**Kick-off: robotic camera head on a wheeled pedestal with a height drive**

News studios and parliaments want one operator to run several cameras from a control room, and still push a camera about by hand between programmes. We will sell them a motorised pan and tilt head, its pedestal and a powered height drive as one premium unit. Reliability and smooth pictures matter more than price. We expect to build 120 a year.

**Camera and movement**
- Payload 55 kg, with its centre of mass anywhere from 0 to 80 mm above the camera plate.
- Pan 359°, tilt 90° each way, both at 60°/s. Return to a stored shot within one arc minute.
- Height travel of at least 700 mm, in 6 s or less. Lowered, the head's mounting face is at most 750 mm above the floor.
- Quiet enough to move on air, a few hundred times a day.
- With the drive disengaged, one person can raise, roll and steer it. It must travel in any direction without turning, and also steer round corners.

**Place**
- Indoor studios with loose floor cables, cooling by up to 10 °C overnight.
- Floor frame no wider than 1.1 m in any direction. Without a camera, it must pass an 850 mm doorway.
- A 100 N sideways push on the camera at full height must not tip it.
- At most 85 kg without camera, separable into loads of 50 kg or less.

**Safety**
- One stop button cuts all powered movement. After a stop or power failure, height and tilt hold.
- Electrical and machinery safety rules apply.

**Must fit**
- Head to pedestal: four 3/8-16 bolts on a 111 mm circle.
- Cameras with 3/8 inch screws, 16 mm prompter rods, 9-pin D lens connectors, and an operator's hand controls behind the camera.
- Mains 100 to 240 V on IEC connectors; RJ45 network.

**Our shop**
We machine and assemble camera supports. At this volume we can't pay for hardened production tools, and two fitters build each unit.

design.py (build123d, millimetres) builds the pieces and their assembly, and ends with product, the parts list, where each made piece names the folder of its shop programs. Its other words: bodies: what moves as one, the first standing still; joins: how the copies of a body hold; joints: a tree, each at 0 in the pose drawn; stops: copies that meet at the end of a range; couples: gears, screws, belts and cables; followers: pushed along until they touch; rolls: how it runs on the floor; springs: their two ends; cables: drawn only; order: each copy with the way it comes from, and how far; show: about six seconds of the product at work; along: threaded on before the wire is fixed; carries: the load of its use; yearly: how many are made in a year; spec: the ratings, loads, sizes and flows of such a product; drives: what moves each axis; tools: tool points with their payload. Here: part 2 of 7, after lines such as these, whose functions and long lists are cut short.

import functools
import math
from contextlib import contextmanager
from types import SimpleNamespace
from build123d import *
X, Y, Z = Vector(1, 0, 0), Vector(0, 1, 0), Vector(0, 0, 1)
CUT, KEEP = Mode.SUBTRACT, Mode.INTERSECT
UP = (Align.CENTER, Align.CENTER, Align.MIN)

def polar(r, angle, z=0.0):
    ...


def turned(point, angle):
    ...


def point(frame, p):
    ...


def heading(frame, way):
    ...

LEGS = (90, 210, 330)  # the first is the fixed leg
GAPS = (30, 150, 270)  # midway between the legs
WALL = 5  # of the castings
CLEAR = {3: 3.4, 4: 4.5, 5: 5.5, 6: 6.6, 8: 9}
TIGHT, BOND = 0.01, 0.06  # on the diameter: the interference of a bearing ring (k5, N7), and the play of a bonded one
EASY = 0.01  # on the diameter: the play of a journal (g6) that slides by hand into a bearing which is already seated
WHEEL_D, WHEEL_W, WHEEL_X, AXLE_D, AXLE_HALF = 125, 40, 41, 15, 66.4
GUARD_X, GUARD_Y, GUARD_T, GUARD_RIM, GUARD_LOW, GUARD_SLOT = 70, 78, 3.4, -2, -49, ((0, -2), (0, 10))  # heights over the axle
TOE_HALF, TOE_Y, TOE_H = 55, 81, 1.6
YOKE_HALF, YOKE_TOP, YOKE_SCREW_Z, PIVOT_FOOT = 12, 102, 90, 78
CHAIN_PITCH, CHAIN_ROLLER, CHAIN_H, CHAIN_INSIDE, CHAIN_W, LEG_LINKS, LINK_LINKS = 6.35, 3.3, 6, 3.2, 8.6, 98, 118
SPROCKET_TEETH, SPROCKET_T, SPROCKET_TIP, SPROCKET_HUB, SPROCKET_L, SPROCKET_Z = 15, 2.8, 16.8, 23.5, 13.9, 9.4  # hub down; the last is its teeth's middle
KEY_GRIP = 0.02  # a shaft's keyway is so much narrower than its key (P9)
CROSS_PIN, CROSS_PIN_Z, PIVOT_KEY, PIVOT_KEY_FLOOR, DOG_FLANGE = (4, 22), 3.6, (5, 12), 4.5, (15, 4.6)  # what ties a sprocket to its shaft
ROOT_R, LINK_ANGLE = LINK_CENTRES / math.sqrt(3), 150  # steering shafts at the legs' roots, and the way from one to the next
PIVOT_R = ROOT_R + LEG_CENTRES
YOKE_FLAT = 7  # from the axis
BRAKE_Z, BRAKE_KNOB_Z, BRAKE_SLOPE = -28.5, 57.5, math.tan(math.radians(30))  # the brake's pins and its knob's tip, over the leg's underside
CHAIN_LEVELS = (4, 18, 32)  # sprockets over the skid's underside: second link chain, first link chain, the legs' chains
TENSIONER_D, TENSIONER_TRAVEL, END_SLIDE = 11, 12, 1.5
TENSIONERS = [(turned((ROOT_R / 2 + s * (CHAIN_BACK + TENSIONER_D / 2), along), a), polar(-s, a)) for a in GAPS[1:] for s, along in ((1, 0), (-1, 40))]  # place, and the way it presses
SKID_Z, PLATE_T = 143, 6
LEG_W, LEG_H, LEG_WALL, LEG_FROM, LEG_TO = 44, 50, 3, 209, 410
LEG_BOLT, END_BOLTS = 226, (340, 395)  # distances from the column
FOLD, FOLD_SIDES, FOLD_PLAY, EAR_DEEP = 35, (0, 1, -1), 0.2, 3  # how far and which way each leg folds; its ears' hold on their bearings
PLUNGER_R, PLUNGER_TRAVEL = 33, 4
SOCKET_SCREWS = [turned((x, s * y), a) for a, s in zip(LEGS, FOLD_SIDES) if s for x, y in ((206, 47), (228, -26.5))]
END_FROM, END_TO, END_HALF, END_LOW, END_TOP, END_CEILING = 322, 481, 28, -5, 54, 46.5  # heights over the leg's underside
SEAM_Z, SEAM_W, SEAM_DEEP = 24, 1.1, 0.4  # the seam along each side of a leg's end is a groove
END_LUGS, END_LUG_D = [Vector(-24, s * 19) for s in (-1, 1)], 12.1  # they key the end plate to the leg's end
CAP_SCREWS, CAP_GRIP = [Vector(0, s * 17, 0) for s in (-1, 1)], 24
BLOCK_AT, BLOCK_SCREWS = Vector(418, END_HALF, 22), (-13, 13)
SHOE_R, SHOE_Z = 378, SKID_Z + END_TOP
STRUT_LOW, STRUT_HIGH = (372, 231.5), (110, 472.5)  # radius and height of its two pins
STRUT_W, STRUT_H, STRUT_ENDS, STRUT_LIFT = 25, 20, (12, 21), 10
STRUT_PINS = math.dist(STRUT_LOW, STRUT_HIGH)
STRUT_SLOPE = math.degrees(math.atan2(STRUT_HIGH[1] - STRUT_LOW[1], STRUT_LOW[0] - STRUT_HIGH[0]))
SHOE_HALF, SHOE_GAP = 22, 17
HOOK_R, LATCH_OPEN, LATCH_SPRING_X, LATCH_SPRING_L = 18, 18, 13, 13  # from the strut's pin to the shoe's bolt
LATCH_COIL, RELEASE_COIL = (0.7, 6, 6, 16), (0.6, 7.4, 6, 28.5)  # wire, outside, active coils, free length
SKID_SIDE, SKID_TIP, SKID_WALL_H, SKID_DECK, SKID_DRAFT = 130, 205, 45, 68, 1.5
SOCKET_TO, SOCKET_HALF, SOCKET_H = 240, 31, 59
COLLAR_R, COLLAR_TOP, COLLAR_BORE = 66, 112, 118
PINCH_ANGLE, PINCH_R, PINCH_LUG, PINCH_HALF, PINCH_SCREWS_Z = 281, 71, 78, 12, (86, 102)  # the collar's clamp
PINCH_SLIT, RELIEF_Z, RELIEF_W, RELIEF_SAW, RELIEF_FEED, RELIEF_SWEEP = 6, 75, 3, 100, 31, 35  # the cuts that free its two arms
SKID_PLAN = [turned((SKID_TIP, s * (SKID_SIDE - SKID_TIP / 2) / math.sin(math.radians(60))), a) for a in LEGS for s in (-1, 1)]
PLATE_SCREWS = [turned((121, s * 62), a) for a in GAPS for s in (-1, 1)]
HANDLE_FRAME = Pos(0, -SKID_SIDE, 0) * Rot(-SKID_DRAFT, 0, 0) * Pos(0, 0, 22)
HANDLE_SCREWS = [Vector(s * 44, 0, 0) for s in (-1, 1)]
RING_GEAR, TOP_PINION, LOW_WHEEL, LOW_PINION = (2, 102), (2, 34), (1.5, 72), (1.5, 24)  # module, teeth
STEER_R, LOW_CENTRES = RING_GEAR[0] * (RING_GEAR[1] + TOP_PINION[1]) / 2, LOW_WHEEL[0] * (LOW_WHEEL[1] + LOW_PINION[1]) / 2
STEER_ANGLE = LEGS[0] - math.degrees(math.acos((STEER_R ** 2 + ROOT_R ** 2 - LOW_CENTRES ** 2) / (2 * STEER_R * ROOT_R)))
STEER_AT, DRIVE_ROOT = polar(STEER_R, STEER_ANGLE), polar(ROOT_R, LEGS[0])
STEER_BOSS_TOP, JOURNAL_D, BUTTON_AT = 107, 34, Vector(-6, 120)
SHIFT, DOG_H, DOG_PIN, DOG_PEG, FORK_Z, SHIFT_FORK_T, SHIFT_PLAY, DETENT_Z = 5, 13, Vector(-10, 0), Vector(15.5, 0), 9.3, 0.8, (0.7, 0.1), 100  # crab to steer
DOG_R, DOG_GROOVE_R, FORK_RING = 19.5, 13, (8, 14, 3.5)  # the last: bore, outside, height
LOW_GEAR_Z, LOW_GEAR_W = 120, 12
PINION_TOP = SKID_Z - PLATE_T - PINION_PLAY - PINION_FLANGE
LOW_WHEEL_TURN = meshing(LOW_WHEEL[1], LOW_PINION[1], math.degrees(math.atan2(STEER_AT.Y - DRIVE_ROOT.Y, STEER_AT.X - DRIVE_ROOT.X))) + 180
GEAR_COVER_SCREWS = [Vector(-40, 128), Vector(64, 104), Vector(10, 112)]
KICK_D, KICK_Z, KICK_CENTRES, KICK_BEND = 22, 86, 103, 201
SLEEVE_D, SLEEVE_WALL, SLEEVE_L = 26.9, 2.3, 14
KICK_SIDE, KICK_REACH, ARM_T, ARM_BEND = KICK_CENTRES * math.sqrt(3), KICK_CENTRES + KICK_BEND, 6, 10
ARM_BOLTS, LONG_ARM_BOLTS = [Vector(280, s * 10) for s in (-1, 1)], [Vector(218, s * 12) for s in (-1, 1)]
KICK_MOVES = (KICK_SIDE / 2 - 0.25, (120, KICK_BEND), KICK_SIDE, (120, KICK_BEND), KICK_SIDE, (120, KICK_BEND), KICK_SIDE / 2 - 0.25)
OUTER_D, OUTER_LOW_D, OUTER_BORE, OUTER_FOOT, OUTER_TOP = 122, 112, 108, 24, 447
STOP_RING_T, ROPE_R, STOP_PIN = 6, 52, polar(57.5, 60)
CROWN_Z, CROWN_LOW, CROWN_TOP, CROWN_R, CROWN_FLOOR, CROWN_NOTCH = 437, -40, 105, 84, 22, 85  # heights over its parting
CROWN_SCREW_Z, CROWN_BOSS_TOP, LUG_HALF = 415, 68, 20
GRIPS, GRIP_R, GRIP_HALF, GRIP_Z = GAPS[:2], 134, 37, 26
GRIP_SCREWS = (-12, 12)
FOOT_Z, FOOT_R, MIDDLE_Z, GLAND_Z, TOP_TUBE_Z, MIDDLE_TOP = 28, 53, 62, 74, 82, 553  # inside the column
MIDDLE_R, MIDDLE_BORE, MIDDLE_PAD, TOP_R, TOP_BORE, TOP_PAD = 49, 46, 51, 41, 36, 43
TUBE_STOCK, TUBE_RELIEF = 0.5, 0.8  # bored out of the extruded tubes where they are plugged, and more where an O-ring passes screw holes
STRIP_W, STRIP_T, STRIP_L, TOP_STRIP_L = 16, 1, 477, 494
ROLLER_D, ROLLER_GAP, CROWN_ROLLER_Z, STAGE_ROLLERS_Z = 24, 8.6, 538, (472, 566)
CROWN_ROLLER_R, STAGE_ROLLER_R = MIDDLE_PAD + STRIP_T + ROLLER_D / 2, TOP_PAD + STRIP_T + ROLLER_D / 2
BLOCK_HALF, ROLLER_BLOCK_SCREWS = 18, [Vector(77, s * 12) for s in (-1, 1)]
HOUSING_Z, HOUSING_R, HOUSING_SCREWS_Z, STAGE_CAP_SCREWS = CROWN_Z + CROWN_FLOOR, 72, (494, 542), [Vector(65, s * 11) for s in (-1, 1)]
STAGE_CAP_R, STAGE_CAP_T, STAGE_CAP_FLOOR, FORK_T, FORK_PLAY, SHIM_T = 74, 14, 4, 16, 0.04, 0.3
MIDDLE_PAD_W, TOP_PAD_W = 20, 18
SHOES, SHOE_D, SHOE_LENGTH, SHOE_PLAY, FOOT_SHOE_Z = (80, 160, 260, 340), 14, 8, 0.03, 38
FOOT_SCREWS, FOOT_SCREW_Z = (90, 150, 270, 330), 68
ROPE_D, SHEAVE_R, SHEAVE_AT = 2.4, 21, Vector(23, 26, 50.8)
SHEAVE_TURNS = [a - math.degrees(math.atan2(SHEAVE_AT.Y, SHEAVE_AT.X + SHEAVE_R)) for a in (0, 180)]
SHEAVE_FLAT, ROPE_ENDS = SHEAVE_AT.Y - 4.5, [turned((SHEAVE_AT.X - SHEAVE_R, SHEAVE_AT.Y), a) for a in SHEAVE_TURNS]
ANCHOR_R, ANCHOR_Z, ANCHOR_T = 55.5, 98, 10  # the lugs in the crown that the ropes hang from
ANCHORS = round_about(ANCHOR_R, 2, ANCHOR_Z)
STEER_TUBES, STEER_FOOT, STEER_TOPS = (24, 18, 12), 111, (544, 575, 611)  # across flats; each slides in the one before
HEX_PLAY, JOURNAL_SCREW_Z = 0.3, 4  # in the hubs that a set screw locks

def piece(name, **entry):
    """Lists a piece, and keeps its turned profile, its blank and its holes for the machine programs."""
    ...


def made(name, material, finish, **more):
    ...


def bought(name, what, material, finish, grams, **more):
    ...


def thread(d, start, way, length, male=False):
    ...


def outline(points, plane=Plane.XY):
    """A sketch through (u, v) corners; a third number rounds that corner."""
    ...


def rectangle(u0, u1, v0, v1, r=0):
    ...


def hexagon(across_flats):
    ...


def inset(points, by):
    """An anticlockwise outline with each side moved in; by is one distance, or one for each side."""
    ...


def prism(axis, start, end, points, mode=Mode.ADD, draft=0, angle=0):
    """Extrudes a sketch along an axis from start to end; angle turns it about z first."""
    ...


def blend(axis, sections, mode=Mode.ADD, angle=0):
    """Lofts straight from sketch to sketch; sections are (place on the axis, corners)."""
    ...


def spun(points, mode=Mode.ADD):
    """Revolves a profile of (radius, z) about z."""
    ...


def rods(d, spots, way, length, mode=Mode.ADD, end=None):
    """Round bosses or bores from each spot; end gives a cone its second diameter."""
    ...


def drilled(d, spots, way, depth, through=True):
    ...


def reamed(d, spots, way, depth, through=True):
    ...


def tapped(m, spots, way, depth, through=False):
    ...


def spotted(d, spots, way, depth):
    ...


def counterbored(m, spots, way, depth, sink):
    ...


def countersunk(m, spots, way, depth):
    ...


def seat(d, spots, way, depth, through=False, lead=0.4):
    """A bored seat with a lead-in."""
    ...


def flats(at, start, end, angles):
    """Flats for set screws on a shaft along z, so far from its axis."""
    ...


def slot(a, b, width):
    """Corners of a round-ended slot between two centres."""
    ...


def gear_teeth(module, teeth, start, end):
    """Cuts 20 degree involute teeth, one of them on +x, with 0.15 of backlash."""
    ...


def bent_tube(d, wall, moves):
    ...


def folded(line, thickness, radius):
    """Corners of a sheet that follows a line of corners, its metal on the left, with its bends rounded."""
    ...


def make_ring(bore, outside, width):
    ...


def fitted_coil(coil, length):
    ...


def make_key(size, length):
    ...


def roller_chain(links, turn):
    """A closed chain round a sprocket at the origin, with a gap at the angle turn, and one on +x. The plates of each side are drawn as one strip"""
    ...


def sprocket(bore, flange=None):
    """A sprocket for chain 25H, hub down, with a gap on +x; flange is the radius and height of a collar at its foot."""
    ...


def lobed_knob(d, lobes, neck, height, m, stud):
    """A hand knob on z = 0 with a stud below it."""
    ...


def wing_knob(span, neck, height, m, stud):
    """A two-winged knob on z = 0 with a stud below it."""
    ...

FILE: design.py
@made("Wheel pivot", "steel C45", "#5a5230 zinc")
def make_wheel_pivot():
    """From the leg's underside: spigot for the yoke, neck, seats of the lower bearing, sprocket and upper bearing."""
    foot, neck, top = PIVOT_FOOT - SKID_Z, YOKE_TOP - SKID_Z, END_CEILING + 5.8
    lower, upper = (15 + TIGHT) / 2, (12 - EASY) / 2
    key_z, half = CHAIN_LEVELS[2] + SPROCKET_L / 2, (PIVOT_KEY[1] - PIVOT_KEY[0]) / 2
    with BuildPart() as pivot:
        spun([(0, foot), (7.4, foot), (7.99, foot + 0.6), (7.99, neck), (11, neck), (11, END_LOW - 1.5), (8.8, END_LOW - 1.5), (8.8, END_LOW), (lower, END_LOW), (lower, 0), (7.49, 1),
              (7.49, END_CEILING - 0.5), (7, END_CEILING), (upper, END_CEILING), (upper, top - 0.5), (5.5, top), (0, top)])
        flats(YOKE_FLAT, foot, neck - 4, [-90])
        prism("y", -PIVOT_KEY_FLOOR, -9, slot((0, key_z - half), (0, key_z + half), PIVOT_KEY[0] - KEY_GRIP), CUT)
        drilled(6.2, [(0, 0, top)], -Z, top - BRAKE_Z, False)
        reamed(8, [(11, 0, BRAKE_Z)], -X, 22)
    return pivot.part


@made("Brake rod", "stainless steel 303", "steel")
def make_brake_rod():
    """From the pins' axis. Its cone spreads them: 2.6 of travel press each 1 into a tyre's side"""
    top = BRAKE_KNOB_Z - BRAKE_Z - 0.05
    with BuildPart() as rod:
        spun([(0, 0.6), (0.5, 0.6), (3, 0.6 + 2.5 / BRAKE_SLOPE), (3, top - 0.5), (2.5, top), (0, top)])
    return rod.part


@made("Brake pin", "steel C45", "blackened steel")
def make_brake_pin():
    """From the pivot's axis to 0.5 short of the wheel"""
    end = WHEEL_X - WHEEL_W / 2 - 0.5
    with BuildPart() as pin:
        spun([(0, 0.5), (0.55, 0.5), (3.95, 0.5 + 3.4 * BRAKE_SLOPE), (3.95, end - 0.5), (3.45, end), (0, end)])
    return pin.part


def guard_solid(wall):
    """The guard's outside, or with a wall the room in it; it is widest at its rim."""
    x, y, r = GUARD_X - wall, GUARD_Y - wall, 14 - wall
    with BuildPart() as solid:
        blend("z", [(z, rectangle(by - x, x - by, by - y, y - by, r - by)) for z, by in ((GUARD_LOW, 4), (GUARD_LOW + 7, 0.5), (GUARD_RIM, 0))])
    return solid.part


@made("Cable guard", "PP", "black plastic")
def make_cable_guard():
    with BuildPart() as ears:
        for s in (-1, 1):
            prism("x", s * 60, s * 75, [(-42, GUARD_RIM), (42, GUARD_RIM), (0, 30, 16)])
        prism("z", GUARD_RIM, 30, rectangle(-GUARD_X, GUARD_X, -50, 50), KEEP, draft=0.6)
        prism("z", GUARD_RIM, 30, rectangle(GUARD_T - GUARD_X, GUARD_X - GUARD_T, -50, 50), CUT, draft=-0.6)
    with BuildPart() as guard:
        add(guard_solid(0))
        for s in (-1, 1):  # toes that sweep cables aside
            prism("x", -TOE_HALF, TOE_HALF, [(s * y, GUARD_LOW + z) for y, z in ((GUARD_Y - 5, 0), (TOE_Y, 0), (TOE_Y, TOE_H), (GUARD_Y - 4, TOE_H + 3))])
        add(guard_solid(GUARD_T), mode=CUT)
        add(ears.part)
        prism("x", -GUARD_X - 1, GUARD_X + 1, slot(*GUARD_SLOT, CLEAR[6]), CUT)  # sets its height over the floor
    return guard.part


@bought("Guard knob", "wing knob 28, stud M6 x 16", "PA6", "black plastic", 14, threads=[thread(6, (0, 0, 0), -Z, 16, True)])
def make_guard_knob():
    return wing_knob(28, 16, 21, 6, 16)


@bought("Pivot sprocket", "sprocket 25H, 15 teeth, bore 15, keyway 5, set screw M4", "steel C45", "blackened steel", 32, threads=[thread(4, (-7.5, 0, CROSS_PIN_Z), -X, 4.2)])
def make_pivot_sprocket():
    with BuildPart() as wheel:
        sprocket(15)
        prism("z", 0, SPROCKET_L, rectangle(0, 9.8, -PIVOT_KEY[0] / 2, PIVOT_KEY[0] / 2), CUT)
        rods(4, [Z * CROSS_PIN_Z], -X, SPROCKET_HUB, CUT)
    return wheel.part


@bought("Pivot key", "parallel key DIN 6885 5 x 5 x 12", "steel", "steel", 2)
def make_pivot_key():
    return make_key(*PIVOT_KEY)


@bought("Root sprocket", "sprocket 25H, 15 teeth, bore 15, with a 4 mm cross hole", "steel C45", "blackened steel", 32)
def make_root_sprocket():
    """Its teeth are odd in number, so pinned half a turn round it stands half a tooth on, as the far end of a chain needs."""
    with BuildPart() as wheel:
        sprocket(15)
        rods(CROSS_PIN[0] + 0.02, [(-SPROCKET_HUB / 2, 0, CROSS_PIN_Z)], X, SPROCKET_HUB, CUT)
    return wheel.part


@made("Dog sprocket", "steel C45", "blackened steel")
def make_dog_sprocket():
    """Pinned to the driven root shaft. Its collar takes the tip of the dog collar's pin"""
    with BuildPart() as wheel:
        sprocket(12.03, DOG_FLANGE)
        drilled(4.1, [DOG_PIN], Z, SPROCKET_L)
        reamed(CROSS_PIN[0], [(0, DOG_FLANGE[0], CROSS_PIN_Z)], -Y, 2 * DOG_FLANGE[0])
    return wheel.part


@made("Free sprocket", "steel C45", "blackened steel")
def make_free_sprocket():
    """It runs greased on the driven root shaft, and the dog collar's pin slides through it"""
    with BuildPart() as wheel:
        sprocket(12.06, DOG_FLANGE)
        drilled(4.1, [DOG_PIN], Z, SPROCKET_L)
    return wheel.part


@bought("Leg chain", f"roller chain 25H, {LEG_LINKS} links, with connecting link", "steel", "grey steel", 105)
def make_leg_chain():
    return roller_chain(LEG_LINKS, 0)


@bought("Link chain", f"roller chain 25H, {LINK_LINKS} links, with connecting link", "steel", "grey steel", 127)
def make_link_chain():
    return roller_chain(LINK_LINKS, -LINK_ANGLE)


@made("Chain tensioner", "acetal (POM)", "white plastic")
def make_chain_tensioner():
    """One slides against each run of a link chain: both tension it, and their difference sets the wheels parallel"""
    r = TENSIONER_D / 2
    with BuildPart() as post:
        spun([(0, 0), (r, 0), (r, CHAIN_LEVELS[2] - 1), (r - 1, CHAIN_LEVELS[2]), (0, CHAIN_LEVELS[2])])
        tapped(6, [(0, 0, 0)], Z, 16)
    return post.part


# ---------------------------------------------------------------- legs and struts
def leg_section(start, end):
    with BuildPart() as tube:
        prism("x", start, end, rectangle(-LEG_W / 2, LEG_W / 2, 0, LEG_H, 2))
        prism("x", start, end, rectangle(LEG_WALL - LEG_W / 2, LEG_W / 2 - LEG_WALL, LEG_WALL, LEG_H - LEG_WALL), CUT)
    return tube.part


def leg_tube(start, origin):
    """Box section from start to the leg's end, about the distance origin from the column."""
    add(leg_section(start - origin, LEG_TO - origin))


def leg_bolt_holes(radii, origin):
    """A spacer drops into each wide hole. They fix the bolts, and so the strut's shoe, to the leg"""
    drilled(12.2, [(r - origin, 0, 0) for r in radii], Z, LEG_WALL)
    drilled(CLEAR[6], [(r - origin, 0, LEG_H) for r in radii], -Z, LEG_WALL)


def end_slots(low, high):
    """The leg's end and its plate slide on these to tension the chain, while the shoe stays"""
    for r in END_BOLTS:
        prism("z", low, high, slot(*((r - PIVOT_R + s * END_SLIDE, 0) for s in (-1, 1)), CLEAR[6]), CUT)


@made("Leg", "aluminium 6063-T6", "black paint")
def make_leg():
    with BuildPart() as leg:
        leg_tube(LEG_FROM, LEG_FROM)
        leg_bolt_holes((LEG_BOLT, *END_BOLTS), LEG_FROM)
        drilled(9, [p - X * LEG_FROM for p in ARM_BOLTS], Z, LEG_WALL)
    return leg.part


LEG_TAIL = PLUNGER_R + 7


@made("Folding leg", "aluminium 6063-T6", "black paint")
def make_folding_leg():
    """About its root shaft. Two ears turn on that shaft's bearings, so the chain keeps its length; the tail takes the plunger, open and folded"""
    half = LEG_W / 2
    with BuildPart() as leg:
        leg_tube(ROOT_R - LEG_TAIL, ROOT_R)
        prism("y", -half, half, rectangle(-LEG_TAIL - 9, 14, LEG_WALL, LEG_H - LEG_WALL, 6.2), CUT)
        prism("z", 0, LEG_H, [(-LEG_TAIL, -half, 8), (LEG_TO, -half), (LEG_TO, half), (-LEG_TAIL, half, 8)], KEEP)
        prism("z", LEG_H - LEG_WALL, LEG_H, [(-LEG_TAIL, -half - 1), (0, -half - 1), (0, -half), (-half, -half, half), (-half, half, half), (0, half), (0, half + 1), (-LEG_TAIL, half + 1)], CUT)
        seat(24.05, [(0, 0, 0)], Z, LEG_WALL, True)
        seat(24.05, [(0, 0, LEG_H)], -Z, LEG_WALL, True)
        leg_bolt_holes(END_BOLTS, ROOT_R)
        drilled(6.1, [polar(PLUNGER_R, 180 + s * FOLD / 2) for s in (-1, 1)], Z, LEG_WALL)
    return leg.part


PLUNGER = "short index plunger M10, pin 6, travel 4, 6 to 18 N"


@bought("Leg plunger body", PLUNGER, "steel", "zinc steel", 9, threads=[thread(10, (0, 0, 0), -Z, PLATE_T - 0.2, True)])
def make_leg_plunger_body():
    with BuildPart() as body:
        prism("z", 0, 7, hexagon(14))
        rods(10, [(0, 0, 0)], -Z, PLATE_T - 0.2)
        Hole(3.01)
    return body.part


@bought("Leg plunger pin", PLUNGER, "hardened steel", "black plastic", 12)
def make_leg_plunger_pin():
    tip = 0.5 - PLATE_T - PLUNGER_TRAVEL
    with BuildPart() as pin:
        spun([(0, tip), (2.6, tip), (2.98, tip + 0.4), (2.98, 7), (7, 7), (7, 16), (10.5, 19), (10.5, 25, 2), (0, 25)])
    return pin.part


def leg_end(side_holes):
    """About the wheel pivot; it is open underneath."""
    start, end, half = END_FROM - PIVOT_R, END_TO - PIVOT_R, LEG_W / 2 + 0.15
    with BuildPart() as body:
        prism("z", END_LOW, END_TOP, [(start, -END_HALF), (end, -END_HALF, 5), (end, END_HALF, 5), (start, END_HALF)])
        prism("z", END_LOW, END_CEILING, [(start - 1, -half), (end - 6, -half, 7), (end - 6, half, 7), (start - 1, half)], CUT)
        prism("z", END_LOW, LEG_H, [(start - 1, -half), (LEG_TO - PIVOT_R + 8, -half, 7), (LEG_TO - PIVOT_R + 8, half, 7), (start - 1, half)], CUT)
        rods(END_LUG_D + 0.2, END_LUGS, -Z, -END_LOW, CUT)
        end_slots(LEG_H, END_TOP)
        for s in (-1, 1):
            prism("y", s * (END_HALF - SEAM_DEEP), s * END_HALF, rectangle(start, end, SEAM_Z, SEAM_Z + SEAM_W), CUT)
        seat(24 - TIGHT, [(0, 0, END_CEILING)], Z, 6)
        drilled(20, [(0, 0, END_TOP)], -Z, END_TOP - END_CEILING - 6)
        tapped(4, [p + Z * END_TOP for p in CAP_SCREWS], -Z, END_TOP - END_CEILING, True)
        if side_holes:
            tapped(4, [BLOCK_AT + X * (x - PIVOT_R) for x in BLOCK_SCREWS], -Y, END_HALF - half, True)
    return body.part


@made("Leg end", "aluminium 6061-T6", "black paint")
def make_leg_end():
    return leg_end(False)


@made("Fixed leg end", "aluminium 6061-T6", "black paint")
def make_fixed_leg_end():
    return leg_end(True)


@bought("Leg spacer", "aluminium spacer 6.4 x 12 x 47", "aluminium", "aluminium", 10)
def make_leg_spacer():
    """Keeps a bolt from crushing the leg. It stands between the chain's runs, located by its hole in the leg's underside"""
    return make_ring(6.4, 12, LEG_H - LEG_WALL)


@bought("Rivet nut", "flush rivet nut M6", "steel", "zinc steel", 3, threads=[thread(6, (0, 0, 0), Z, 12)])
def make_rivet_nut():
    return make_ring(6, 9, 12)


@made("Leg end plate", "aluminium 6061-T6", "black paint")
def make_leg_end_plate():
    start, end, half = END_FROM - PIVOT_R, END_TO - PIVOT_R - 6.3, LEG_W / 2 - 0.1
    with BuildPart() as plate:
        prism("z", END_LOW, 0, [(start, -half), (end, -half, 7), (end, half, 7), (start, half)])
        rods(END_LUG_D, END_LUGS, -Z, -END_LOW)
        end_slots(END_LOW, 0)
        seat(24 - TIGHT, [(0, 0, 0)], -Z, -END_LOW, True)
    return plate.part


@made("Pivot cap", "aluminium 6061-T6", "black anodised", threads=[thread(10, (0, 0, 31), -Z, 25)])
def make_pivot_cap():
    with BuildPart() as cap:
        spun([(10, 0), (24, 0), (24, 31, 2), (0, 31), (0, 6), (10, 6)])
        tapped(10, [(0, 0, 31)], -Z, 25, True)
        counterbored(4, [p + Z * 31 for p in CAP_SCREWS], -Z, 31, 31 - CAP_GRIP)
    return cap.part


@made("Brake knob", "stainless steel 303", "blackened steel", threads=[thread(10, (0, 0, 0), Z, 28, True)])
def make_brake_knob():
    """Two turns down push the brake rod."""
    with BuildPart() as knob:
        spun([(0, 0), (4, 0), (5, 1), (5, 28), (3.9, 28), (3.9, 31.5), (10, 31.5), (10, 47, 2), (0, 47)])
    return knob.part


@made("Tiller cap", "aluminium 6061-T6", "black anodised")
def make_tiller_cap():
    with BuildPart() as cap:
        spun([(10, 0), (23, 0), (23, 33), (26, 33), (26, 41), (25, 42), (0, 42), (0, 20), (10, 20)])
        counterbored(4, [p + Z * 42 for p in CAP_SCREWS], -Z, 42, 42 - CAP_GRIP)
    return cap.part


@made("Knob block", "aluminium 6061-T6", "black paint")
def make_knob_block():
    with BuildPart() as block:
        prism("z", 0, 26, rectangle(-20, 20, -24, 24, 3))
        counterbored(4, [(x, 0, 26) for x in BLOCK_SCREWS], -Z, 26, 11)
        tapped(8, [(0, 0, 26)], -Z, 18)
    return block.part


@bought("Leg knob", "fluted knob 55, stud M8 x 14", "PA6", "black plastic", 45, threads=[thread(8, (0, 0, 0), -Z, 14, True)])
def make_leg_knob():
    return lobed_knob(55, 10, 44, 20, 8, 14)


@bought("Carrying strap", "webbing strap loop 20 wide", "webbing", "black fabric", 12, flexible=True)
def make_carrying_strap():
    with BuildPart() as strap:
        prism("z", 0, 90, slot((-112, 0), (-3.5, 0), 56))
        prism("z", 0, 90, slot((-112, 0), (-3.5, 0), 53), CUT)
        prism("y", -30, 30, [(-142, 62), (30, 6), (30, 26), (-142, 82)], KEEP)
    return strap.part


@made("Strut shoe", "aluminium 6061-T6", "black paint")
def make_strut_shoe():
    """The strut's pin drops into two open slots, whose flanks take its thrust."""
    pin, lift = Vector(STRUT_LOW[0] - SHOE_R, STRUT_LOW[1] - SHOE_Z), polar(1, 90 - STRUT_SLOPE)
    bolt = pin - lift * HOOK_R
    with BuildPart() as shoe:
        prism("y", -SHOE_HALF, SHOE_HALF, [(-50, 0), (42, 0), (42, 12), (2, 50, 14), (-50, 18)])
        prism("z", 12, 60, rectangle(-51, 43, -SHOE_GAP, SHOE_GAP), CUT)
        prism("y", -SHOE_HALF, SHOE_HALF, slot(tuple(pin + lift * 0.05)[:2], tuple(pin + lift * 20)[:2], 8.1), CUT)
        tapped(6, [(r - SHOE_R, 0, 0) for r in END_BOLTS], Z, 12, True)
        drilled(6.1, [(bolt.X, -SHOE_HALF, bolt.Y)], Y, 2 * SHOE_HALF)
    return shoe.part


@made("Strut", "aluminium 6063-T6", "black paint")
def make_strut():
    with BuildPart() as strut:
        prism("x", -STRUT_ENDS[0], STRUT_PINS + STRUT_ENDS[1], rectangle(-STRUT_W / 2, STRUT_W / 2, -STRUT_H / 2, STRUT_H / 2, 2))
        prism("x", -STRUT_ENDS[0], STRUT_PINS + STRUT_ENDS[1], rectangle(2 - STRUT_W / 2, STRUT_W / 2 - 2, 2 - STRUT_H / 2, STRUT_H / 2 - 2), CUT)
        drilled(8.1, [(0, -STRUT_W / 2, 0)], Y, STRUT_W)
        reamed(8, [(STRUT_PINS, -STRUT_W / 2, 0)], Y, STRUT_W)
    return strut.part


@made("Strut latch", "PA12", "black plastic")
def make_strut_latch():
    """About the strut's lower pin, x down the strut. Its two hooks snap under the shoe's bolt; the lever, pressed outward, frees them."""
    half, top, catch, lean = SHOE_GAP - 0.2, STRUT_H / 2, -HOOK_R - 3.2, math.radians(LATCH_OPEN)
    hook = [(-10, 4), (-10, -27, 2), (-5, -30, 1), (1.5, catch - 0.9), (1.5, catch), (-3.3, catch, 2), (-3.3, -11, 2), (8, -7, 3)]
    with BuildPart() as latch:
        prism("y", -half, half, [*hook, (8, 8), (19, 14), (19, 27, 3), (-14, 27, 6), (-18, top)])
        prism("y", -STRUT_W / 2 - 0.2, STRUT_W / 2 + 0.2, [(-30, -35), (30, -35), (30, top / math.cos(lean) + 30 * math.tan(lean)), (-top * math.tan(lean / 2), top), (-30, top)], CUT)
        prism("y", -7, 7, rectangle(3, 13, 24, 72))
        rods(13, [(8, -19, 73)], Y, 38)
        rods(6.6, [(LATCH_SPRING_X, 0, top)], Z, LATCH_SPRING_L, CUT)
        drilled(8.4, [(0, -half, 0)], Y, 2 * half)
    return latch.part


@made("Latch spring", "spring steel", "steel")
def make_latch_spring():
    """8 N with the latch shut"""
    return fitted_coil(LATCH_COIL, LATCH_SPRING_L)


def plain_nut(m, across_flats, height=None):
    with BuildPart() as nut:
        prism("z", 0, height or 0.8 * m, hexagon(across_flats))
        Hole(m / 2)
    return nut.part


@piece("Nut M3", bought="ISO4032 M3", finish="zinc steel")
def make_nut_m3():
    return plain_nut(3, 5.5)


@piece("Nut M4", bought="ISO4032 M4", finish="zinc steel")
def make_nut_m4():
    return plain_nut(4, 7)


@piece("Thin nut M5", bought="ISO4035 M5", finish="zinc steel")
def make_thin_nut_m5():
    return plain_nut(5, 8, 2.7)


@piece("Thin nut M6", bought="ISO4035 M6", finish="zinc steel")
def make_thin_nut_m6():
    return plain_nut(6, 10, 3.2)


@piece("Lock nut M6", bought="ISO7040 M6", finish="blackened steel")
def make_lock_nut():
    with BuildPart() as nut:
        prism("z", 0, 5.2, hexagon(10))
        Cylinder(4.5, 7, align=UP)
        Hole(3)
    return nut.part


# ---------------------------------------------------------------- skid
def socket_plan(leg):
    """A leg's socket; those of the folding legs flare toward the rear."""
    plain = [(150, -SOCKET_HALF), (SOCKET_TO, -SOCKET_HALF), (SOCKET_TO, SOCKET_HALF), (150, SOCKET_HALF)]
    flared = [*plain[:3], (200, 82), (150, 46)]
    return {LEGS[0]: plain, LEGS[1]: flared, LEGS[2]: [(x, -y) for x, y in flared[::-1]]}[leg]


@functools.cache
def skid_skin():
    lean = SKID_WALL_H * math.tan(math.radians(SKID_DRAFT))
    with BuildPart() as skin:
        prism("z", 0, SKID_WALL_H, SKID_PLAN, draft=SKID_DRAFT)
        prism("z", SKID_WALL_H, SKID_DECK, inset(SKID_PLAN, lean), draft=42)
        for leg in LEGS:
            prism("z", 0, SOCKET_H, socket_plan(leg), draft=2, angle=leg)
        rods(2 * COLLAR_R + 2, [(0, 0, SKID_DECK - 2)], Z, COLLAR_TOP - SKID_DECK - 4, end=2 * COLLAR_R - 1)
        rods(2 * COLLAR_R - 1, [(0, 0, COLLAR_TOP - 6)], Z, 6, end=2 * COLLAR_R - 7)
        prism("z", SKID_DECK - 2, COLLAR_TOP, rectangle(COLLAR_BORE / 2, PINCH_LUG, -PINCH_HALF - 2.5, PINCH_HALF + 2.5, 3), draft=1.5, angle=PINCH_ANGLE)
        prism("z", SKID_WALL_H, STEER_BOSS_TOP, slot(tuple(BUTTON_AT + X * 8)[:2], tuple(STEER_AT)[:2], 50), draft=2)
    return skin.part


def leg_pocket(side, stock):
    """Plan of the milled pocket of a leg; that of a folding leg fans out to the wall that stops it."""
    half, mouth = LEG_W / 2 + 0.15 - stock, SOCKET_TO + 9
    if not side:
        return rectangle(165, mouth, -half, half)
    folded_side = [X * ROOT_R + turned((x, side * half), side * FOLD) for x in (90, -10)]
    return [(165, -side * half), (mouth, -side * half), *folded_side]


def pocket_height(side):
    return LEG_H + FOLD_PLAY * abs(side)


@functools.cache
def skid_room(stock=0):
    """With stock, the legs' pockets are as cast."""
    with BuildPart() as room:
        prism("z", -1, SKID_WALL_H - 2, inset(SKID_PLAN, WALL + 0.5))
        prism("z", SKID_WALL_H - 2, SKID_DECK - WALL, inset(SKID_PLAN, WALL + 0.5), draft=45)
        for leg, s in zip(LEGS, FOLD_SIDES):
            prism("z", -1, pocket_height(s) - stock, leg_pocket(s, stock), angle=leg)
            if s:  # the hollow beside a folded leg
                prism("z", -1, LEG_H + 3, [(170, s * 29.5), (225, s * 68), (210, s * 81), (170, s * 52)], angle=leg)
            rods(36, [polar(ROOT_R, leg, pocket_height(s) - stock)], Z, 25, CUT)
        prism("z", SKID_WALL_H, STEER_BOSS_TOP - 14, slot(tuple(BUTTON_AT + X * 8)[:2], tuple(STEER_AT)[:2], 37))
        rods(14, [p - Z for p in PLATE_SCREWS], Z, 22, CUT)
        rods(14, [point(HANDLE_FRAME, p) for p in HANDLE_SCREWS], Y, 15, CUT)
        prism("z", -1, 41, rectangle(103, 131, -57, 57), CUT, angle=GAPS[0])
        prism("z", -1, 36, rectangle(108, 131, -52, 52, 4), angle=GAPS[0])  # toe recess
    return room.part


RELIEF_PATH = [polar(RELIEF_FEED, PINCH_ANGLE + s * RELIEF_SWEEP, RELIEF_Z) for s in (-1, 0, 1)]


@made("Skid", "aluminium A356", "black paint")
def make_skid():
    """Its collar is a pinch clamp, which presses the column evenly all round. The screws' heads lie in an open recess, not in counterbores"""
    roots = [polar(ROOT_R, a, pocket_height(s)) for a, s in zip(LEGS, FOLD_SIDES)]
    with BuildPart() as skid:
        add(skid_skin())
        add(skid_room(), mode=CUT)
        for start, y in ((COLLAR_BORE / 2 - 8, 0), (COLLAR_R, PINCH_HALF + PINCH_SLIT / 2)):
            prism("z", RELIEF_Z + RELIEF_W, COLLAR_TOP, slot((start, y), (PINCH_LUG + 6, y), PINCH_SLIT + 0.1 * (not y)), CUT, angle=PINCH_ANGLE)
        seat(COLLAR_BORE, [(0, 0, COLLAR_TOP)], -Z, COLLAR_TOP - SKID_DECK + WALL, True)
        rods(RELIEF_SAW, RELIEF_PATH, Z, RELIEF_W, CUT)
        seat(JOURNAL_D, [STEER_AT + Z * STEER_BOSS_TOP], -Z, 14, True)
        reamed(10, [BUTTON_AT + Z * STEER_BOSS_TOP], -Z, 14)
        seat(21 - TIGHT, roots[:1], Z, 5)
        spotted(17, roots[:1], Z, 6)
        seat(24 - TIGHT, roots[1:], Z, 6 - EAR_DEEP)
        spotted(20, roots[1:], Z, 7 - EAR_DEEP)
        tapped(5, PLATE_SCREWS, Z, 12)
        tapped(4, SOCKET_SCREWS, Z, 12)
        tapped(6, [polar(LEG_BOLT, LEGS[0], SOCKET_H)], -Z, SOCKET_H - LEG_H, True)
        tapped(6, [BUTTON_AT + Vector(-16, 0, DETENT_Z)], X, 12, True)
        tapped(5, [point(HANDLE_FRAME, p) for p in HANDLE_SCREWS], heading(HANDLE_FRAME, Y), 9.5)
        across_slit = polar(1, PINCH_ANGLE - 90)
        drilled(CLEAR[5], [turned((PINCH_R, PINCH_HALF, z), PINCH_ANGLE) for z in PINCH_SCREWS_Z], across_slit, PINCH_HALF)
        tapped(5, [turned((PINCH_R, -PINCH_SLIT / 2, z), PINCH_ANGLE) for z in PINCH_SCREWS_Z], across_slit, PINCH_HALF - 0.5, True)
    return skid.part


def plunger_place(leg, side):
    return turned(X * ROOT_R + polar(PLUNGER_R, 180 + side * FOLD / 2), leg)


@made("Skid plate", "aluminium 6061-T6", "black paint")
def make_skid_plate():
    roots = [polar(ROOT_R, a) for a in LEGS]
    with BuildPart() as plate:
        prism("z", -PLATE_T, 0, SKID_PLAN)
        for leg in LEGS:
            prism("z", -PLATE_T, 0, socket_plan(leg), angle=leg)
        rods(126, roots, -Z, PLATE_T)
        rods(OUTER_LOW_D + 0.4, [(0, 0, 0)], -Z, PLATE_T, CUT)
        rods(CLEAR[5], PLATE_SCREWS, -Z, PLATE_T, CUT)
        rods(CLEAR[4], SOCKET_SCREWS, -Z, PLATE_T, CUT)
        rods(CLEAR[6], [polar(LEG_BOLT, LEGS[0])], -Z, PLATE_T, CUT)
        for p, way in TENSIONERS:
            prism("z", -PLATE_T, 0, slot(tuple(p)[:2], tuple(p + way * TENSIONER_TRAVEL)[:2], CLEAR[6]), CUT)
        seat(21 - TIGHT, roots[:1], -Z, 5)
        drilled(17, roots[:1], -Z, PLATE_T)
        seat(24 - TIGHT, roots[1:], -Z, 6 - EAR_DEEP)
        drilled(20, roots[1:], -Z, PLATE_T)
        seat(JOURNAL_D, [STEER_AT], -Z, PLATE_T, True)
        reamed(8, [BUTTON_AT], -Z, PLATE_T)
        reamed(4, [roots[0] + turned(DOG_PEG, LEGS[0])], -Z, PLATE_T)
        tapped(4, GEAR_COVER_SCREWS, -Z, PLATE_T, True)
        tapped(6, [turned(p, a) for a in LEGS[1:] for p in LONG_ARM_BOLTS], -Z, PLATE_T, True)
        tapped(10, [plunger_place(a, s) for a, s in zip(LEGS, FOLD_SIDES) if s], -Z, PLATE_T, True)
    return plate.part


@made("Root shaft", "steel C45", "blackened steel")
def make_root_shaft():
    r, low, high = (12 - EASY) / 2, EAR_DEEP, LEG_H + FOLD_PLAY - EAR_DEEP
    with BuildPart() as shaft:
        spun([(0, low - 6), (5.5, low - 6), (r, low - 5.5), (r, low), (7, low), (7.49, low + 0.5), (7.49, high - 0.5), (7, high), (r, high), (r, high + 5.3), (5.5, high + 5.8), (0, high + 5.8)])
        reamed(CROSS_PIN[0], [(7.5, 0, z + CROSS_PIN_Z) for z in CHAIN_LEVELS], -X, 15)
    return shaft.part


@made("Driven root shaft", "steel C45", "blackened steel")
def make_driven_root_shaft():
    """The dog collar slides on its thick part."""
    r, foot, top = (12 - EASY) / 2, LOW_GEAR_Z - SKID_Z - 10, LEG_H + 4.8
    with BuildPart() as shaft:
        spun([(0, foot), (5.5, foot), (r, foot + 0.5), (r, 0), (6.7, 0), (6.975, 0.3), (6.975, CHAIN_LEVELS[1]), (r, CHAIN_LEVELS[1]), (r, top - 0.5), (5.5, top), (0, top)])
        reamed(CROSS_PIN[0], [(0, 6, CHAIN_LEVELS[2] + CROSS_PIN_Z)], -Y, 12)
        reamed(CROSS_PIN[0], [polar(6, LOW_WHEEL_TURN - LEGS[0], foot + 5)], polar(-1, LOW_WHEEL_TURN - LEGS[0]), 12)
    return shaft.part


@made("Dog collar", "steel C45", "blackened steel")
def make_dog_collar():
    """Its pin stays in the free sprocket, which drives the two folding legs' wheels. Up, the pin enters the dog sprocket too: all wheels turn (crab).
    Down, the pin leaves that, and a peg in the skid's plate locks those two wheels straight (steer). It shifts as the wheels come straight"""
    low, high = FORK_Z - SHIFT - SHIFT_PLAY[0], FORK_Z - SHIFT + SHIFT_FORK_T + SHIFT_PLAY[1]
    with BuildPart() as collar:
        spun([(7, 0.8), (7.8, 0), (DOG_R, 0), (DOG_R, low), (DOG_GROOVE_R, low), (DOG_GROOVE_R, high), (DOG_R, high), (DOG_R, high + 2.5), (14, high + 2.5), (14, DOG_H), (7.5, DOG_H), (7, DOG_H - 0.5)])
        reamed(4, [DOG_PIN], Z, DOG_H)
        drilled(4.1, [DOG_PEG], Z, low)
    return collar.part


@made("Shift fork", "stainless spring steel 301", "bright steel", flexible=True)
def make_shift_fork():
    """A leaf spring about the dog collar, x toward the button; only its two tabs lie in the collar's groove. Where peg or pin isn't under its hole,
    it bends 3.5 (9 N, 200 MPa) while the button goes home, and pushes the collar in when the wheels come straight"""
    reach, clear, tab = (BUTTON_AT - DRIVE_ROOT).length, DOG_R + 1, DOG_GROOVE_R + 0.4
    half = [(clear, clear, 17), (2.5, clear), (2.5, tab, 1), (-2.5, tab, 1), (-2.5, clear + 6, 2), (20, clear + 6, 10), (36, 13, 10), (reach + 9, 13, 8)]
    with BuildPart() as fork:
        prism("z", 0, SHIFT_FORK_T, half + [(x, -y, *r) for x, y, *r in half[::-1]])
        rods(FORK_RING[0] + 0.3, [X * reach], Z, SHIFT_FORK_T, CUT)
    return fork.part


@made("Fork ring", "mild steel S235", "blackened steel")
def make_fork_ring():
    """Pressed on the shift rod, it grips the fork against the rod's flange"""
    bore, r, high = FORK_RING[0] / 2, FORK_RING[1] / 2, FORK_RING[2]
    with BuildPart() as ring:
        spun([(bore, 0), (r, 0), (r, high), (bore + 0.3, high), (bore, high - 0.3)])
    return ring.part


@made("Shift rod", "mild steel S235", "zinc steel")
def make_shift_rod():
    """From the skid's underside. A ball plunger holds it in either of two grooves"""
    r, shoulder, top = 4.97, FORK_Z + SHIFT_FORK_T, STEER_BOSS_TOP + SHIFT + 12
    ring, tight, flange = FORK_Z - FORK_RING[2], FORK_RING[0] / 2 + 0.025, FORK_RING[1] / 2
    grooves = [p for z in (DETENT_Z, DETENT_Z + SHIFT) for p in ((r, z - 1.56), (r - 0.9, z), (r, z + 1.56))]
    with BuildPart() as rod:
        spun([(0, -PLATE_T), (3.7, -PLATE_T), (3.97, 0.3 - PLATE_T), (3.97, ring - 0.4), (tight, ring), (tight, shoulder), (flange, shoulder), (flange, shoulder + 2), (r, shoulder + 4), *grooves, (r, top - 0.6), (r - 0.6, top), (0, top)])
        tapped(5, [(0, 0, -PLATE_T)], Z, 10)
    return rod.part


DETENT = "ball plunger M6 x 15, socket, steel, 19 to 28 N"


@bought("Detent body", DETENT, "mild steel", "blackened steel", 2.5, threads=[thread(6, (0, 0, 0), -Z, 15, True)])
def make_detent_body():
    with BuildPart() as body:
        spun([(0, -15), (2.5, -15), (3, -14.5), (3, -0.5), (2.5, 0), (1.7, 0), (1.7, -0.2), (1.8, -0.2), (1.8, -9), (0, -9)])
        prism("z", -15, -12.6, hexagon(3), CUT)
    return body.part


@bought("Detent ball", DETENT, "hardened steel", "hardened steel", 0.2)
def make_detent_ball():
    with BuildPart() as ball:
        with Locations((0, 0, -0.75)):
            Sphere(1.75)
    return ball.part

@made("Lower steering wheel gear", "aluminium 7075-T6", "hard anodised")
def make_lower_steering_wheel_gear():
    tip = LOW_WHEEL[0] * (LOW_WHEEL[1] / 2 + 1)
    with BuildPart() as gear:
        spun([(6.5, -10), (13, -10), (13, 0), (tip, 0), (tip, LOW_GEAR_W), (6.5, LOW_GEAR_W), (6, LOW_GEAR_W - 0.5), (6, -9.5)])
        reamed(CROSS_PIN[0], [(13, 0, -5)], -X, 26)
        gear_teeth(*LOW_WHEEL, 0, LOW_GEAR_W)
    return gear.part


@made("Lower steering pinion", "steel C45", "blackened steel")
def make_lower_steering_pinion():
    tip = LOW_PINION[0] * (LOW_PINION[1] / 2 + 1)
    top = PINION_TOP - LOW_GEAR_Z
    with BuildPart() as pinion:
        spun([(11.8, -9), (16, -9), (16, 0), (tip, 0), (tip, LOW_GEAR_W), (16, LOW_GEAR_W), (16, top), (11.8, top)])
        tapped(4, [(0, 16, -4.5)], -Y, 5, True)
        prism("z", -9, top, hexagon(STEER_TUBES[0] + HEX_PLAY), CUT)
        gear_teeth(*LOW_PINION, 0, LOW_GEAR_W)
    return pinion.part


@made("Gear cover", "PA12", "black plastic")
def make_gear_cover():
    """About the driven root shaft, hanging under the skid's plate."""
    pinion = STEER_AT - DRIVE_ROOT
    with BuildPart() as cover:
        rods(121, [(0, 0, 0)], -Z, 32)
        rods(50, [pinion], -Z, 32)
        for p in GEAR_COVER_SCREWS:
            lug = p - DRIVE_ROOT
            prism("z", -5, 0, slot(tuple(lug)[:2], tuple(lug * 0.6 if p.X < 20 else pinion)[:2], 13))
        rods(116, [(0, 0, 0)], -Z, 29.5, CUT)
        rods(45, [pinion], -Z, 29.5, CUT)
        drilled(CLEAR[4], [p - DRIVE_ROOT for p in GEAR_COVER_SCREWS], -Z, 5)
    return cover.part


@made("Steering button", "ABS", "#d8281e plastic")
def make_steering_button():
    """Trodden down for steer, pulled up for crab."""
    with BuildPart() as button:
        spun([(5.5, 0), (9, 0), (9, 18, 2), (0, 18), (0, 12), (5, 12), (5, 0.5)])
    return button.part


@bought("Skid handle", "bridge handle, 88 centres, for M5", "PA6", "black plastic", 35)
def make_skid_handle():
    with BuildPart() as handle:
        prism("z", -10, 10, [(-53, 0), (-53, -34, 10), (53, -34, 10), (53, 0), (35, 0), (35, -25, 4), (-35, -25, 4), (-35, 0)])
        counterbored(5, [p - Y * 34 for p in HANDLE_SCREWS], Y, 34, 26)
    return handle.part


@made("Kick bar", "mild steel S235", "black paint")
def make_kick_bar():
    return bent_tube(KICK_D, 2, KICK_MOVES)


@made("Kick bar sleeve", "mild steel S235", "black paint")
def make_kick_bar_sleeve():
    """Closes the bar's two ends."""
    return make_ring(SLEEVE_D - 2 * SLEEVE_WALL, SLEEVE_D, SLEEVE_L)


def arm_line(start, knee, rise, gap):
    """An arm's upper face, about the bar's centre line, from the bar to the inner end of its foot; its metal points at the bar's centre."""
    corner = Vector(knee - KICK_REACH, rise)
    slope = math.degrees(math.atan2(corner.Y, corner.X) + math.asin(ARM_T / 2 / corner.length))
    end = polar(KICK_D / 2 + gap, slope) + polar(ARM_T / 2, slope - 90)
    return [(end.X, end.Y), (corner.X, corner.Y), (start - KICK_REACH, rise)]


LONG_ARM, SHORT_ARM = arm_line(200, 241, SKID_Z - PLATE_T - KICK_Z, 0.3), arm_line(252, KICK_REACH + ARM_T / 2, SKID_Z - KICK_Z, 0)


def kick_arm(line, bolts):
    """A bent strip, 42 wide at its foot and 24 at the bar."""
    end, corner = Vector(line[0][0], 0, line[0][1]), Vector(line[1][0], 0, line[1][1])
    flank, long = Plane(end, x_dir=corner - end, z_dir=(corner - end).cross(Y)), (corner - end).length
    with BuildPart() as arm:
        prism("y", -21, 21, folded(line, ARM_T, ARM_BEND))
        for s in (-1, 1):
            extrude(outline([(-1, s * 11.8), (long - 18, s * 21), (long - 18, s * 22), (-1, s * 22)], flank), ARM_T + 1, both=True, mode=CUT)
        drilled(CLEAR[6], [p + Vector(-KICK_REACH, 0, corner.Z) for p in bolts], -Z, ARM_T)
    return arm.part


@made("Kick bar arm", "structural steel S355", "black paint")
def make_kick_bar_arm():
    """It rises to the skid's plate under a folding leg, which swings clear over it."""
    return kick_arm(LONG_ARM, LONG_ARM_BOLTS)


@made("Short kick bar arm", "structural steel S355", "black paint")
def make_short_kick_bar_arm():
    """It hangs from the fixed leg, beside the steering gears."""
    return kick_arm(SHORT_ARM, ARM_BOLTS)


# ---------------------------------------------------------------- outer column
@made("Outer tube", "aluminium 6061-T6", "black anodised")
def make_outer_tube():
    """From its shoulder on the skid's collar. Its wall is 5 thick where that grips it, and gives 0.02 under the clamp"""
    shoulder = SKID_Z + COLLAR_TOP
    foot, top, r, low = OUTER_FOOT - shoulder, OUTER_TOP - shoulder, OUTER_D / 2 - 0.03, OUTER_LOW_D / 2 - 0.03
    band, grip = COLLAR_BORE / 2 - 0.03, SKID_DECK - WALL - COLLAR_TOP
    with BuildPart() as tube:
        spun([(OUTER_BORE / 2, foot), (low - 0.6, foot), (low, foot + 0.6), (low, grip - 3), (band, grip), (band, 0), (r, 0), (r, top - 1), (r - 1, top), (OUTER_BORE / 2, top)])
        for a in GAPS:
            tapped(6, [polar(r, a, CROWN_SCREW_Z - shoulder)], polar(-1, a), 7.5, True)
        reamed(3, [STOP_PIN + Z * top], -Z, 7, False)
    return tube.part


@made("Column end cap", "ABS", "black plastic")
def make_column_end_cap():
    with BuildPart() as cap:
        spun([(0, -2), (OUTER_LOW_D / 2 - 1.5, -2), (OUTER_LOW_D / 2 - 0.2, -0.7), (OUTER_LOW_D / 2 - 0.2, 0), (OUTER_BORE / 2 - 0.5, 0), (OUTER_BORE / 2 - 0.5, 3), (OUTER_BORE / 2 - 1, 3.5), (0, 3.5)])
        drilled(8, [(0, 0, 3.5)], -Z, 5.5)  # the column breathes through it
    return cap.part


@made("Stop ring", "mild steel S235", "zinc steel")
def make_stop_ring():
    """Its lugs stand between the middle tube's pads: they end the stroke and lead the two ropes"""
    with BuildPart() as ring:
        Cylinder(OUTER_D / 2 - 0.3, STOP_RING_T, align=UP)
        Hole(OUTER_BORE / 2)
        for a in range(0, 360, 60):
            tip = MIDDLE_R + 0.6 if a % 180 else ROPE_R - 0.8  # short where a sheave passes
            prism("z", 0, STOP_RING_T, [(tip, -8, 2), (56, -10), (56, 10), (tip, 8, 2)], angle=a)
        for a in (0, 180):  # a rope is hooked in from the side
            prism("z", 0, STOP_RING_T, slot((MIDDLE_R, 0), (ROPE_R, 0), 3), CUT, angle=a)
        drilled(3.1, [STOP_PIN + Z * STOP_RING_T], -Z, STOP_RING_T)
    return ring.part


@functools.cache
def crown_skin():
    with BuildPart() as skin:
        rods(2 * CROWN_R, [(0, 0, 0)], Z, CROWN_TOP, end=2 * CROWN_R - 3.6)
        rods(156, [(0, 0, 0)], -Z, -CROWN_LOW, end=152)
        for a in LEGS:
            blend("z", [(0, rectangle(70, 146, -LUG_HALF - 0.6, LUG_HALF + 0.6)), (31, rectangle(70, 145, -LUG_HALF, LUG_HALF)), (94, rectangle(70, 77, 1.1 - LUG_HALF, LUG_HALF - 1.1))], angle=a)
        for a in GRIPS:
            for s in (-1, 1):
                prism("z", 0, 52, [(60, s * GRIP_HALF), (146, s * GRIP_HALF), (146, s * 51, 6), (60, s * 51)], draft=1, angle=a)
        prism("z", 0, 52, rectangle(60, 97, -50, 50, 5), draft=2, angle=GAPS[2])
        rods(58, [STEER_AT], Z, CROWN_BOSS_TOP, end=55)
        prism("z", 0, 52, rectangle(75, STEER_R, -5, 5), draft=1, angle=STEER_ANGLE - 4)
    return skin.part


@functools.cache
def crown_room():
    pin = (STRUT_HIGH[0], STRUT_HIGH[1] - CROWN_Z)
    top, lean = STRUT_H / 2, math.radians(STRUT_LIFT)  # the hood stops a lifted strut
    lip = [(x, top / math.cos(lean) + x * math.tan(lean)) for x in (8, 75)]
    roof = [Vector(*pin) + turned(p, -STRUT_SLOPE) for p in ((-26, lip[0][1]), *lip)]
    with BuildPart() as room:
        spun([(0, CROWN_FLOOR), (75.5, CROWN_FLOOR), (75.5, CROWN_TOP + 1), (0, CROWN_TOP + 1)])
        for a in GAPS:
            prism("y", -BLOCK_HALF, BLOCK_HALF, [(69, CROWN_NOTCH), (80, CROWN_NOTCH), (80, 55), (69, 66)], CUT, angle=a)
        for a in (0, 180):
            under = ANCHOR_Z - ANCHOR_T
            prism("y", -8, 8, [(MIDDLE_R + 1.5, under), (ANCHOR_R + 5, under), (80, under - 12), (80, ANCHOR_Z + 1), (MIDDLE_R + 1.5, ANCHOR_Z + 1)], CUT, angle=a)
        for a in LEGS:
            prism("y", -STRUT_W / 2 - 1, STRUT_W / 2 + 1, [(CROWN_R + 0.5, -1), (roof[-1].X, -10), *roof[::-1], (CROWN_R + 0.5, roof[0].Y)], angle=a)
        rods(44, [STEER_AT - Z], Z, CROWN_BOSS_TOP - 13, end=42)
        prism("z", -1, 46, [(CROWN_R + 0.5, -26), (91, -26), (91, 26), (CROWN_R + 0.5, 26)], angle=GAPS[2])
    return room.part


@made("Crown", "aluminium A356", "black paint")
def make_crown():
    shoulder = OUTER_TOP + STOP_RING_T - CROWN_Z
    with BuildPart() as crown:
        add(crown_skin())
        add(crown_room(), mode=CUT)
        rods(111, [(0, 0, 0)], Z, CROWN_FLOOR, CUT)
        for a in GAPS:
            prism("z", CROWN_NOTCH, CROWN_TOP, rectangle(60, 90, -BLOCK_HALF - 0.2, BLOCK_HALF + 0.2), CUT, angle=a)
        seat(OUTER_D, [(0, 0, CROWN_LOW)], Z, shoulder - CROWN_LOW)
        seat(JOURNAL_D, [STEER_AT + Z * CROWN_BOSS_TOP], -Z, 14, True)
        spotted(12, [p + Z for p in ANCHORS], -Z, 1)
        drilled(5.3, ANCHORS, -Z, ANCHOR_T)
        for a in GAPS:
            tapped(5, [turned(p, a) + Z * CROWN_NOTCH for p in ROLLER_BLOCK_SCREWS], -Z, 10)
            counterbored(6, [polar(78, a, CROWN_SCREW_Z - CROWN_Z)], polar(-1, a), 17.5, 7)
        for a in LEGS:
            reamed(8, [turned((STRUT_HIGH[0], LUG_HALF + 1, STRUT_HIGH[1] - CROWN_Z), a)], turned(-Y, a), 2 * LUG_HALF + 2)
        for a in GRIPS:
            for s in (-1, 1):
                counterbored(5, [turned((GRIP_R, s * 51, GRIP_Z + z), a) for z in GRIP_SCREWS], turned(Y * -s, a), 14, 6)
    return crown.part


@made("Crown grip", "aluminium 6063-T6", "black anodised")
def make_crown_grip():
    """Three ribs, between two cheeks of the crown, which lean out by their draft."""
    ribs = [p for z in (-16, 0, 16) for p in ((7, z - 7.5), (11, z - 6, 2), (11, z + 6, 2), (7, z + 7.5))]
    with BuildPart() as grip:
        prism("y", -GRIP_HALF, GRIP_HALF, [(-9, -23.5, 4), *ribs, (-9, 23.5, 4)])
        for s in (-1, 1):
            tapped(5, [(0, s * GRIP_HALF, z) for z in GRIP_SCREWS], Y * -s, 14)
    return grip.part


ROLLER = "track roller 8 x 24 x 8, sealed, ball-bearing"


@bought("Roller", ROLLER, "bearing steel", "steel", 15)
def make_roller():
    with BuildPart() as roller:
        spun([(6.05, -4), (ROLLER_D / 2 - 0.5, -4), (ROLLER_D / 2, -3.5), (ROLLER_D / 2, 3.5), (ROLLER_D / 2 - 0.5, 4), (6.05, 4)])
    return roller.part


@bought("Roller inner ring", ROLLER, "bearing steel", "steel", 4)
def make_roller_inner_ring():
    with BuildPart() as ring:
        Cylinder(6, ROLLER_GAP - 0.1)
        Hole(4)
    return ring.part


def fork(tips, floor, back, pad, corner):
    """Corners of a block whose two tines take a tube's pad between them, and so the pan's torque.
    The pad's flanks are milled, with 0.08 of play in all, and the screws' holes let each block settle on its own pad"""
    half = [(back, BLOCK_HALF, 2), (tips, BLOCK_HALF, 2.5), (tips, pad / 2 + FORK_PLAY), (floor, pad / 2 + FORK_PLAY, corner)]
    return half + [(x, -y, *r) for x, y, *r in half[::-1]]


@made("Crown roller block", "phosphor bronze", "black paint")
def make_crown_roller_block():
    """About the column's axis, on the crown's notch."""
    with BuildPart() as block:
        prism("z", 0, 30, fork(MIDDLE_R - 0.4, MIDDLE_PAD + 3.6, CROWN_R, MIDDLE_PAD_W, 3.1))
        prism("z", 0, 30, slot((50, 0), (76.5, 0), ROLLER_GAP), CUT)
        reamed(8, [(CROWN_ROLLER_R, BLOCK_HALF, CROWN_ROLLER_Z - CROWN_Z - CROWN_NOTCH)], -Y, 2 * BLOCK_HALF)
        counterbored(5, [p + Z * 30 for p in ROLLER_BLOCK_SCREWS], -Z, 30, 8)
    return block.part


# ---------------------------------------------------------------- middle stage
def padded_tube(r, bore, pad, width, angles, length):
    """An extruded tube with flat pads."""
    with BuildPart() as tube:
        Cylinder(r, length, align=UP)
        for a in angles:
            prism("z", 0, length, rectangle(bore - 2, pad, -width / 2, width / 2), angle=a)
        Hole(bore)
    return tube.part


@made("Middle tube", "aluminium 6063-T6", "black hard anodised")
def make_middle_tube():
    with BuildPart() as tube:
        add(padded_tube(MIDDLE_R, MIDDLE_BORE, MIDDLE_PAD, MIDDLE_PAD_W, LEGS + GAPS, MIDDLE_TOP - MIDDLE_Z))
        for a in SHEAVE_TURNS:
            prism("z", 0, 9, rectangle(25, 60, SHEAVE_AT.Y - 5.5, SHEAVE_AT.Y + 5.5), CUT, angle=a)
        seat(2 * (MIDDLE_BORE + TUBE_STOCK), [(0, 0, 0)], Z, GLAND_Z - MIDDLE_Z + 0.5)
        for a in LEGS:
            drilled(25, [polar(MIDDLE_PAD, a, STAGE_ROLLERS_Z[0] - MIDDLE_Z)], polar(-1, a), 7.5)
            tapped(4, [polar(MIDDLE_PAD, a, z - MIDDLE_Z) for z in HOUSING_SCREWS_Z], polar(-1, a), 5.2, True)
        for a in FOOT_SCREWS:
            countersunk(4, [polar(MIDDLE_PAD, a, FOOT_SCREW_Z - MIDDLE_Z)], polar(-1, a), 5.2)
    return tube.part


def track_strip(length):
    with BuildPart() as strip:
        prism("z", 0, STRIP_T, rectangle(0, length, -STRIP_W / 2, STRIP_W / 2, 1))
    return strip.part


@made("Track strip", "stainless spring steel 301", "bright steel")
def make_track_strip():
    return track_strip(STRIP_L)


@made("Top track strip", "stainless spring steel 301", "bright steel")
def make_top_track_strip():
    return track_strip(TOP_STRIP_L)


@made("Stage foot", "aluminium 6061-T6", "aluminium")
def make_stage_foot():
    """Carries the ram and the two rope sheaves"""
    shoulder, top, r = MIDDLE_Z - FOOT_Z, GLAND_Z - FOOT_Z, MIDDLE_BORE + TUBE_STOCK - 0.1
    with BuildPart() as foot:
        spun([(0, 22), (9, 22), (9, 0), (FOOT_R - 1, 0), (FOOT_R, 1), (FOOT_R, shoulder), (r, shoulder), (r, top - 1), (r - 1, top), (0, top)])
        for a in SHEAVE_TURNS:
            prism("z", 0, top, [(-6, SHEAVE_FLAT, 6.5), (60, SHEAVE_FLAT), (60, 60), (-6, 60)], CUT, angle=a)
        drilled(11, [(0, 0, top)], -Z, top - 22)
        for a in SHEAVE_TURNS:
            reamed(12, [turned((SHEAVE_AT.X, SHEAVE_FLAT, SHEAVE_AT.Z - FOOT_Z), a)], turned(-Y, a), 20, False)
        for a in SHOES:
            reamed(SHOE_D, [polar(FOOT_R, a, FOOT_SHOE_Z - FOOT_Z)], polar(-1, a), FOOT_R - (OUTER_BORE / 2 - SHOE_PLAY - SHOE_LENGTH), False)
        for a in FOOT_SCREWS:
            tapped(4, [polar(r, a, FOOT_SCREW_Z - FOOT_Z)], polar(-1, a), 9)
    return foot.part


@made("Guide shoe", "acetal (POM)", "white plastic")
def make_guide_shoe():
    """Its face is curved to the honed bore that it slides in, and is scraped to a light drag"""
    r, curve = SHOE_D / 2 + 0.03, OUTER_BORE / 2 - 0.1
    with BuildPart() as shoe:
        spun([(0, 0), (r - 0.5, 0), (r, 0.5), (r, SHOE_LENGTH), (0, SHOE_LENGTH)])
        rods(2 * curve, [(-SHOE_D, 0, SHOE_LENGTH - curve)], X, 2 * SHOE_D, KEEP)
    return shoe.part


@made("Sheave", "steel C45", "blackened steel")
def make_sheave():
    """It runs on a ball bearing, and its round groove beds the rope"""
    bore, rim, groove = (28 - TIGHT) / 2, SHEAVE_R + 1.3, 1.25
    half = [(bore, 3.6), (bore + 0.4, 4), (17, 4), (17, 2.2), (rim, 2.2), (rim, groove), (SHEAVE_R - groove, groove, groove)]
    with BuildPart() as sheave:
        spun(half + [(r, -z, *more) for r, z, *more in half[::-1]])
    return sheave.part


def shoulder_screw(d, length, m, stud, head, high):
    with BuildPart() as screw:
        spun([(0, -stud), (m / 2, -stud), (m / 2, 0), (d / 2, 0), (d / 2, length), (head / 2, length), (head / 2, length + high), (0, length + high)])
        prism("z", length + high, length + high / 2, hexagon(d / 2), CUT)
    return screw.part
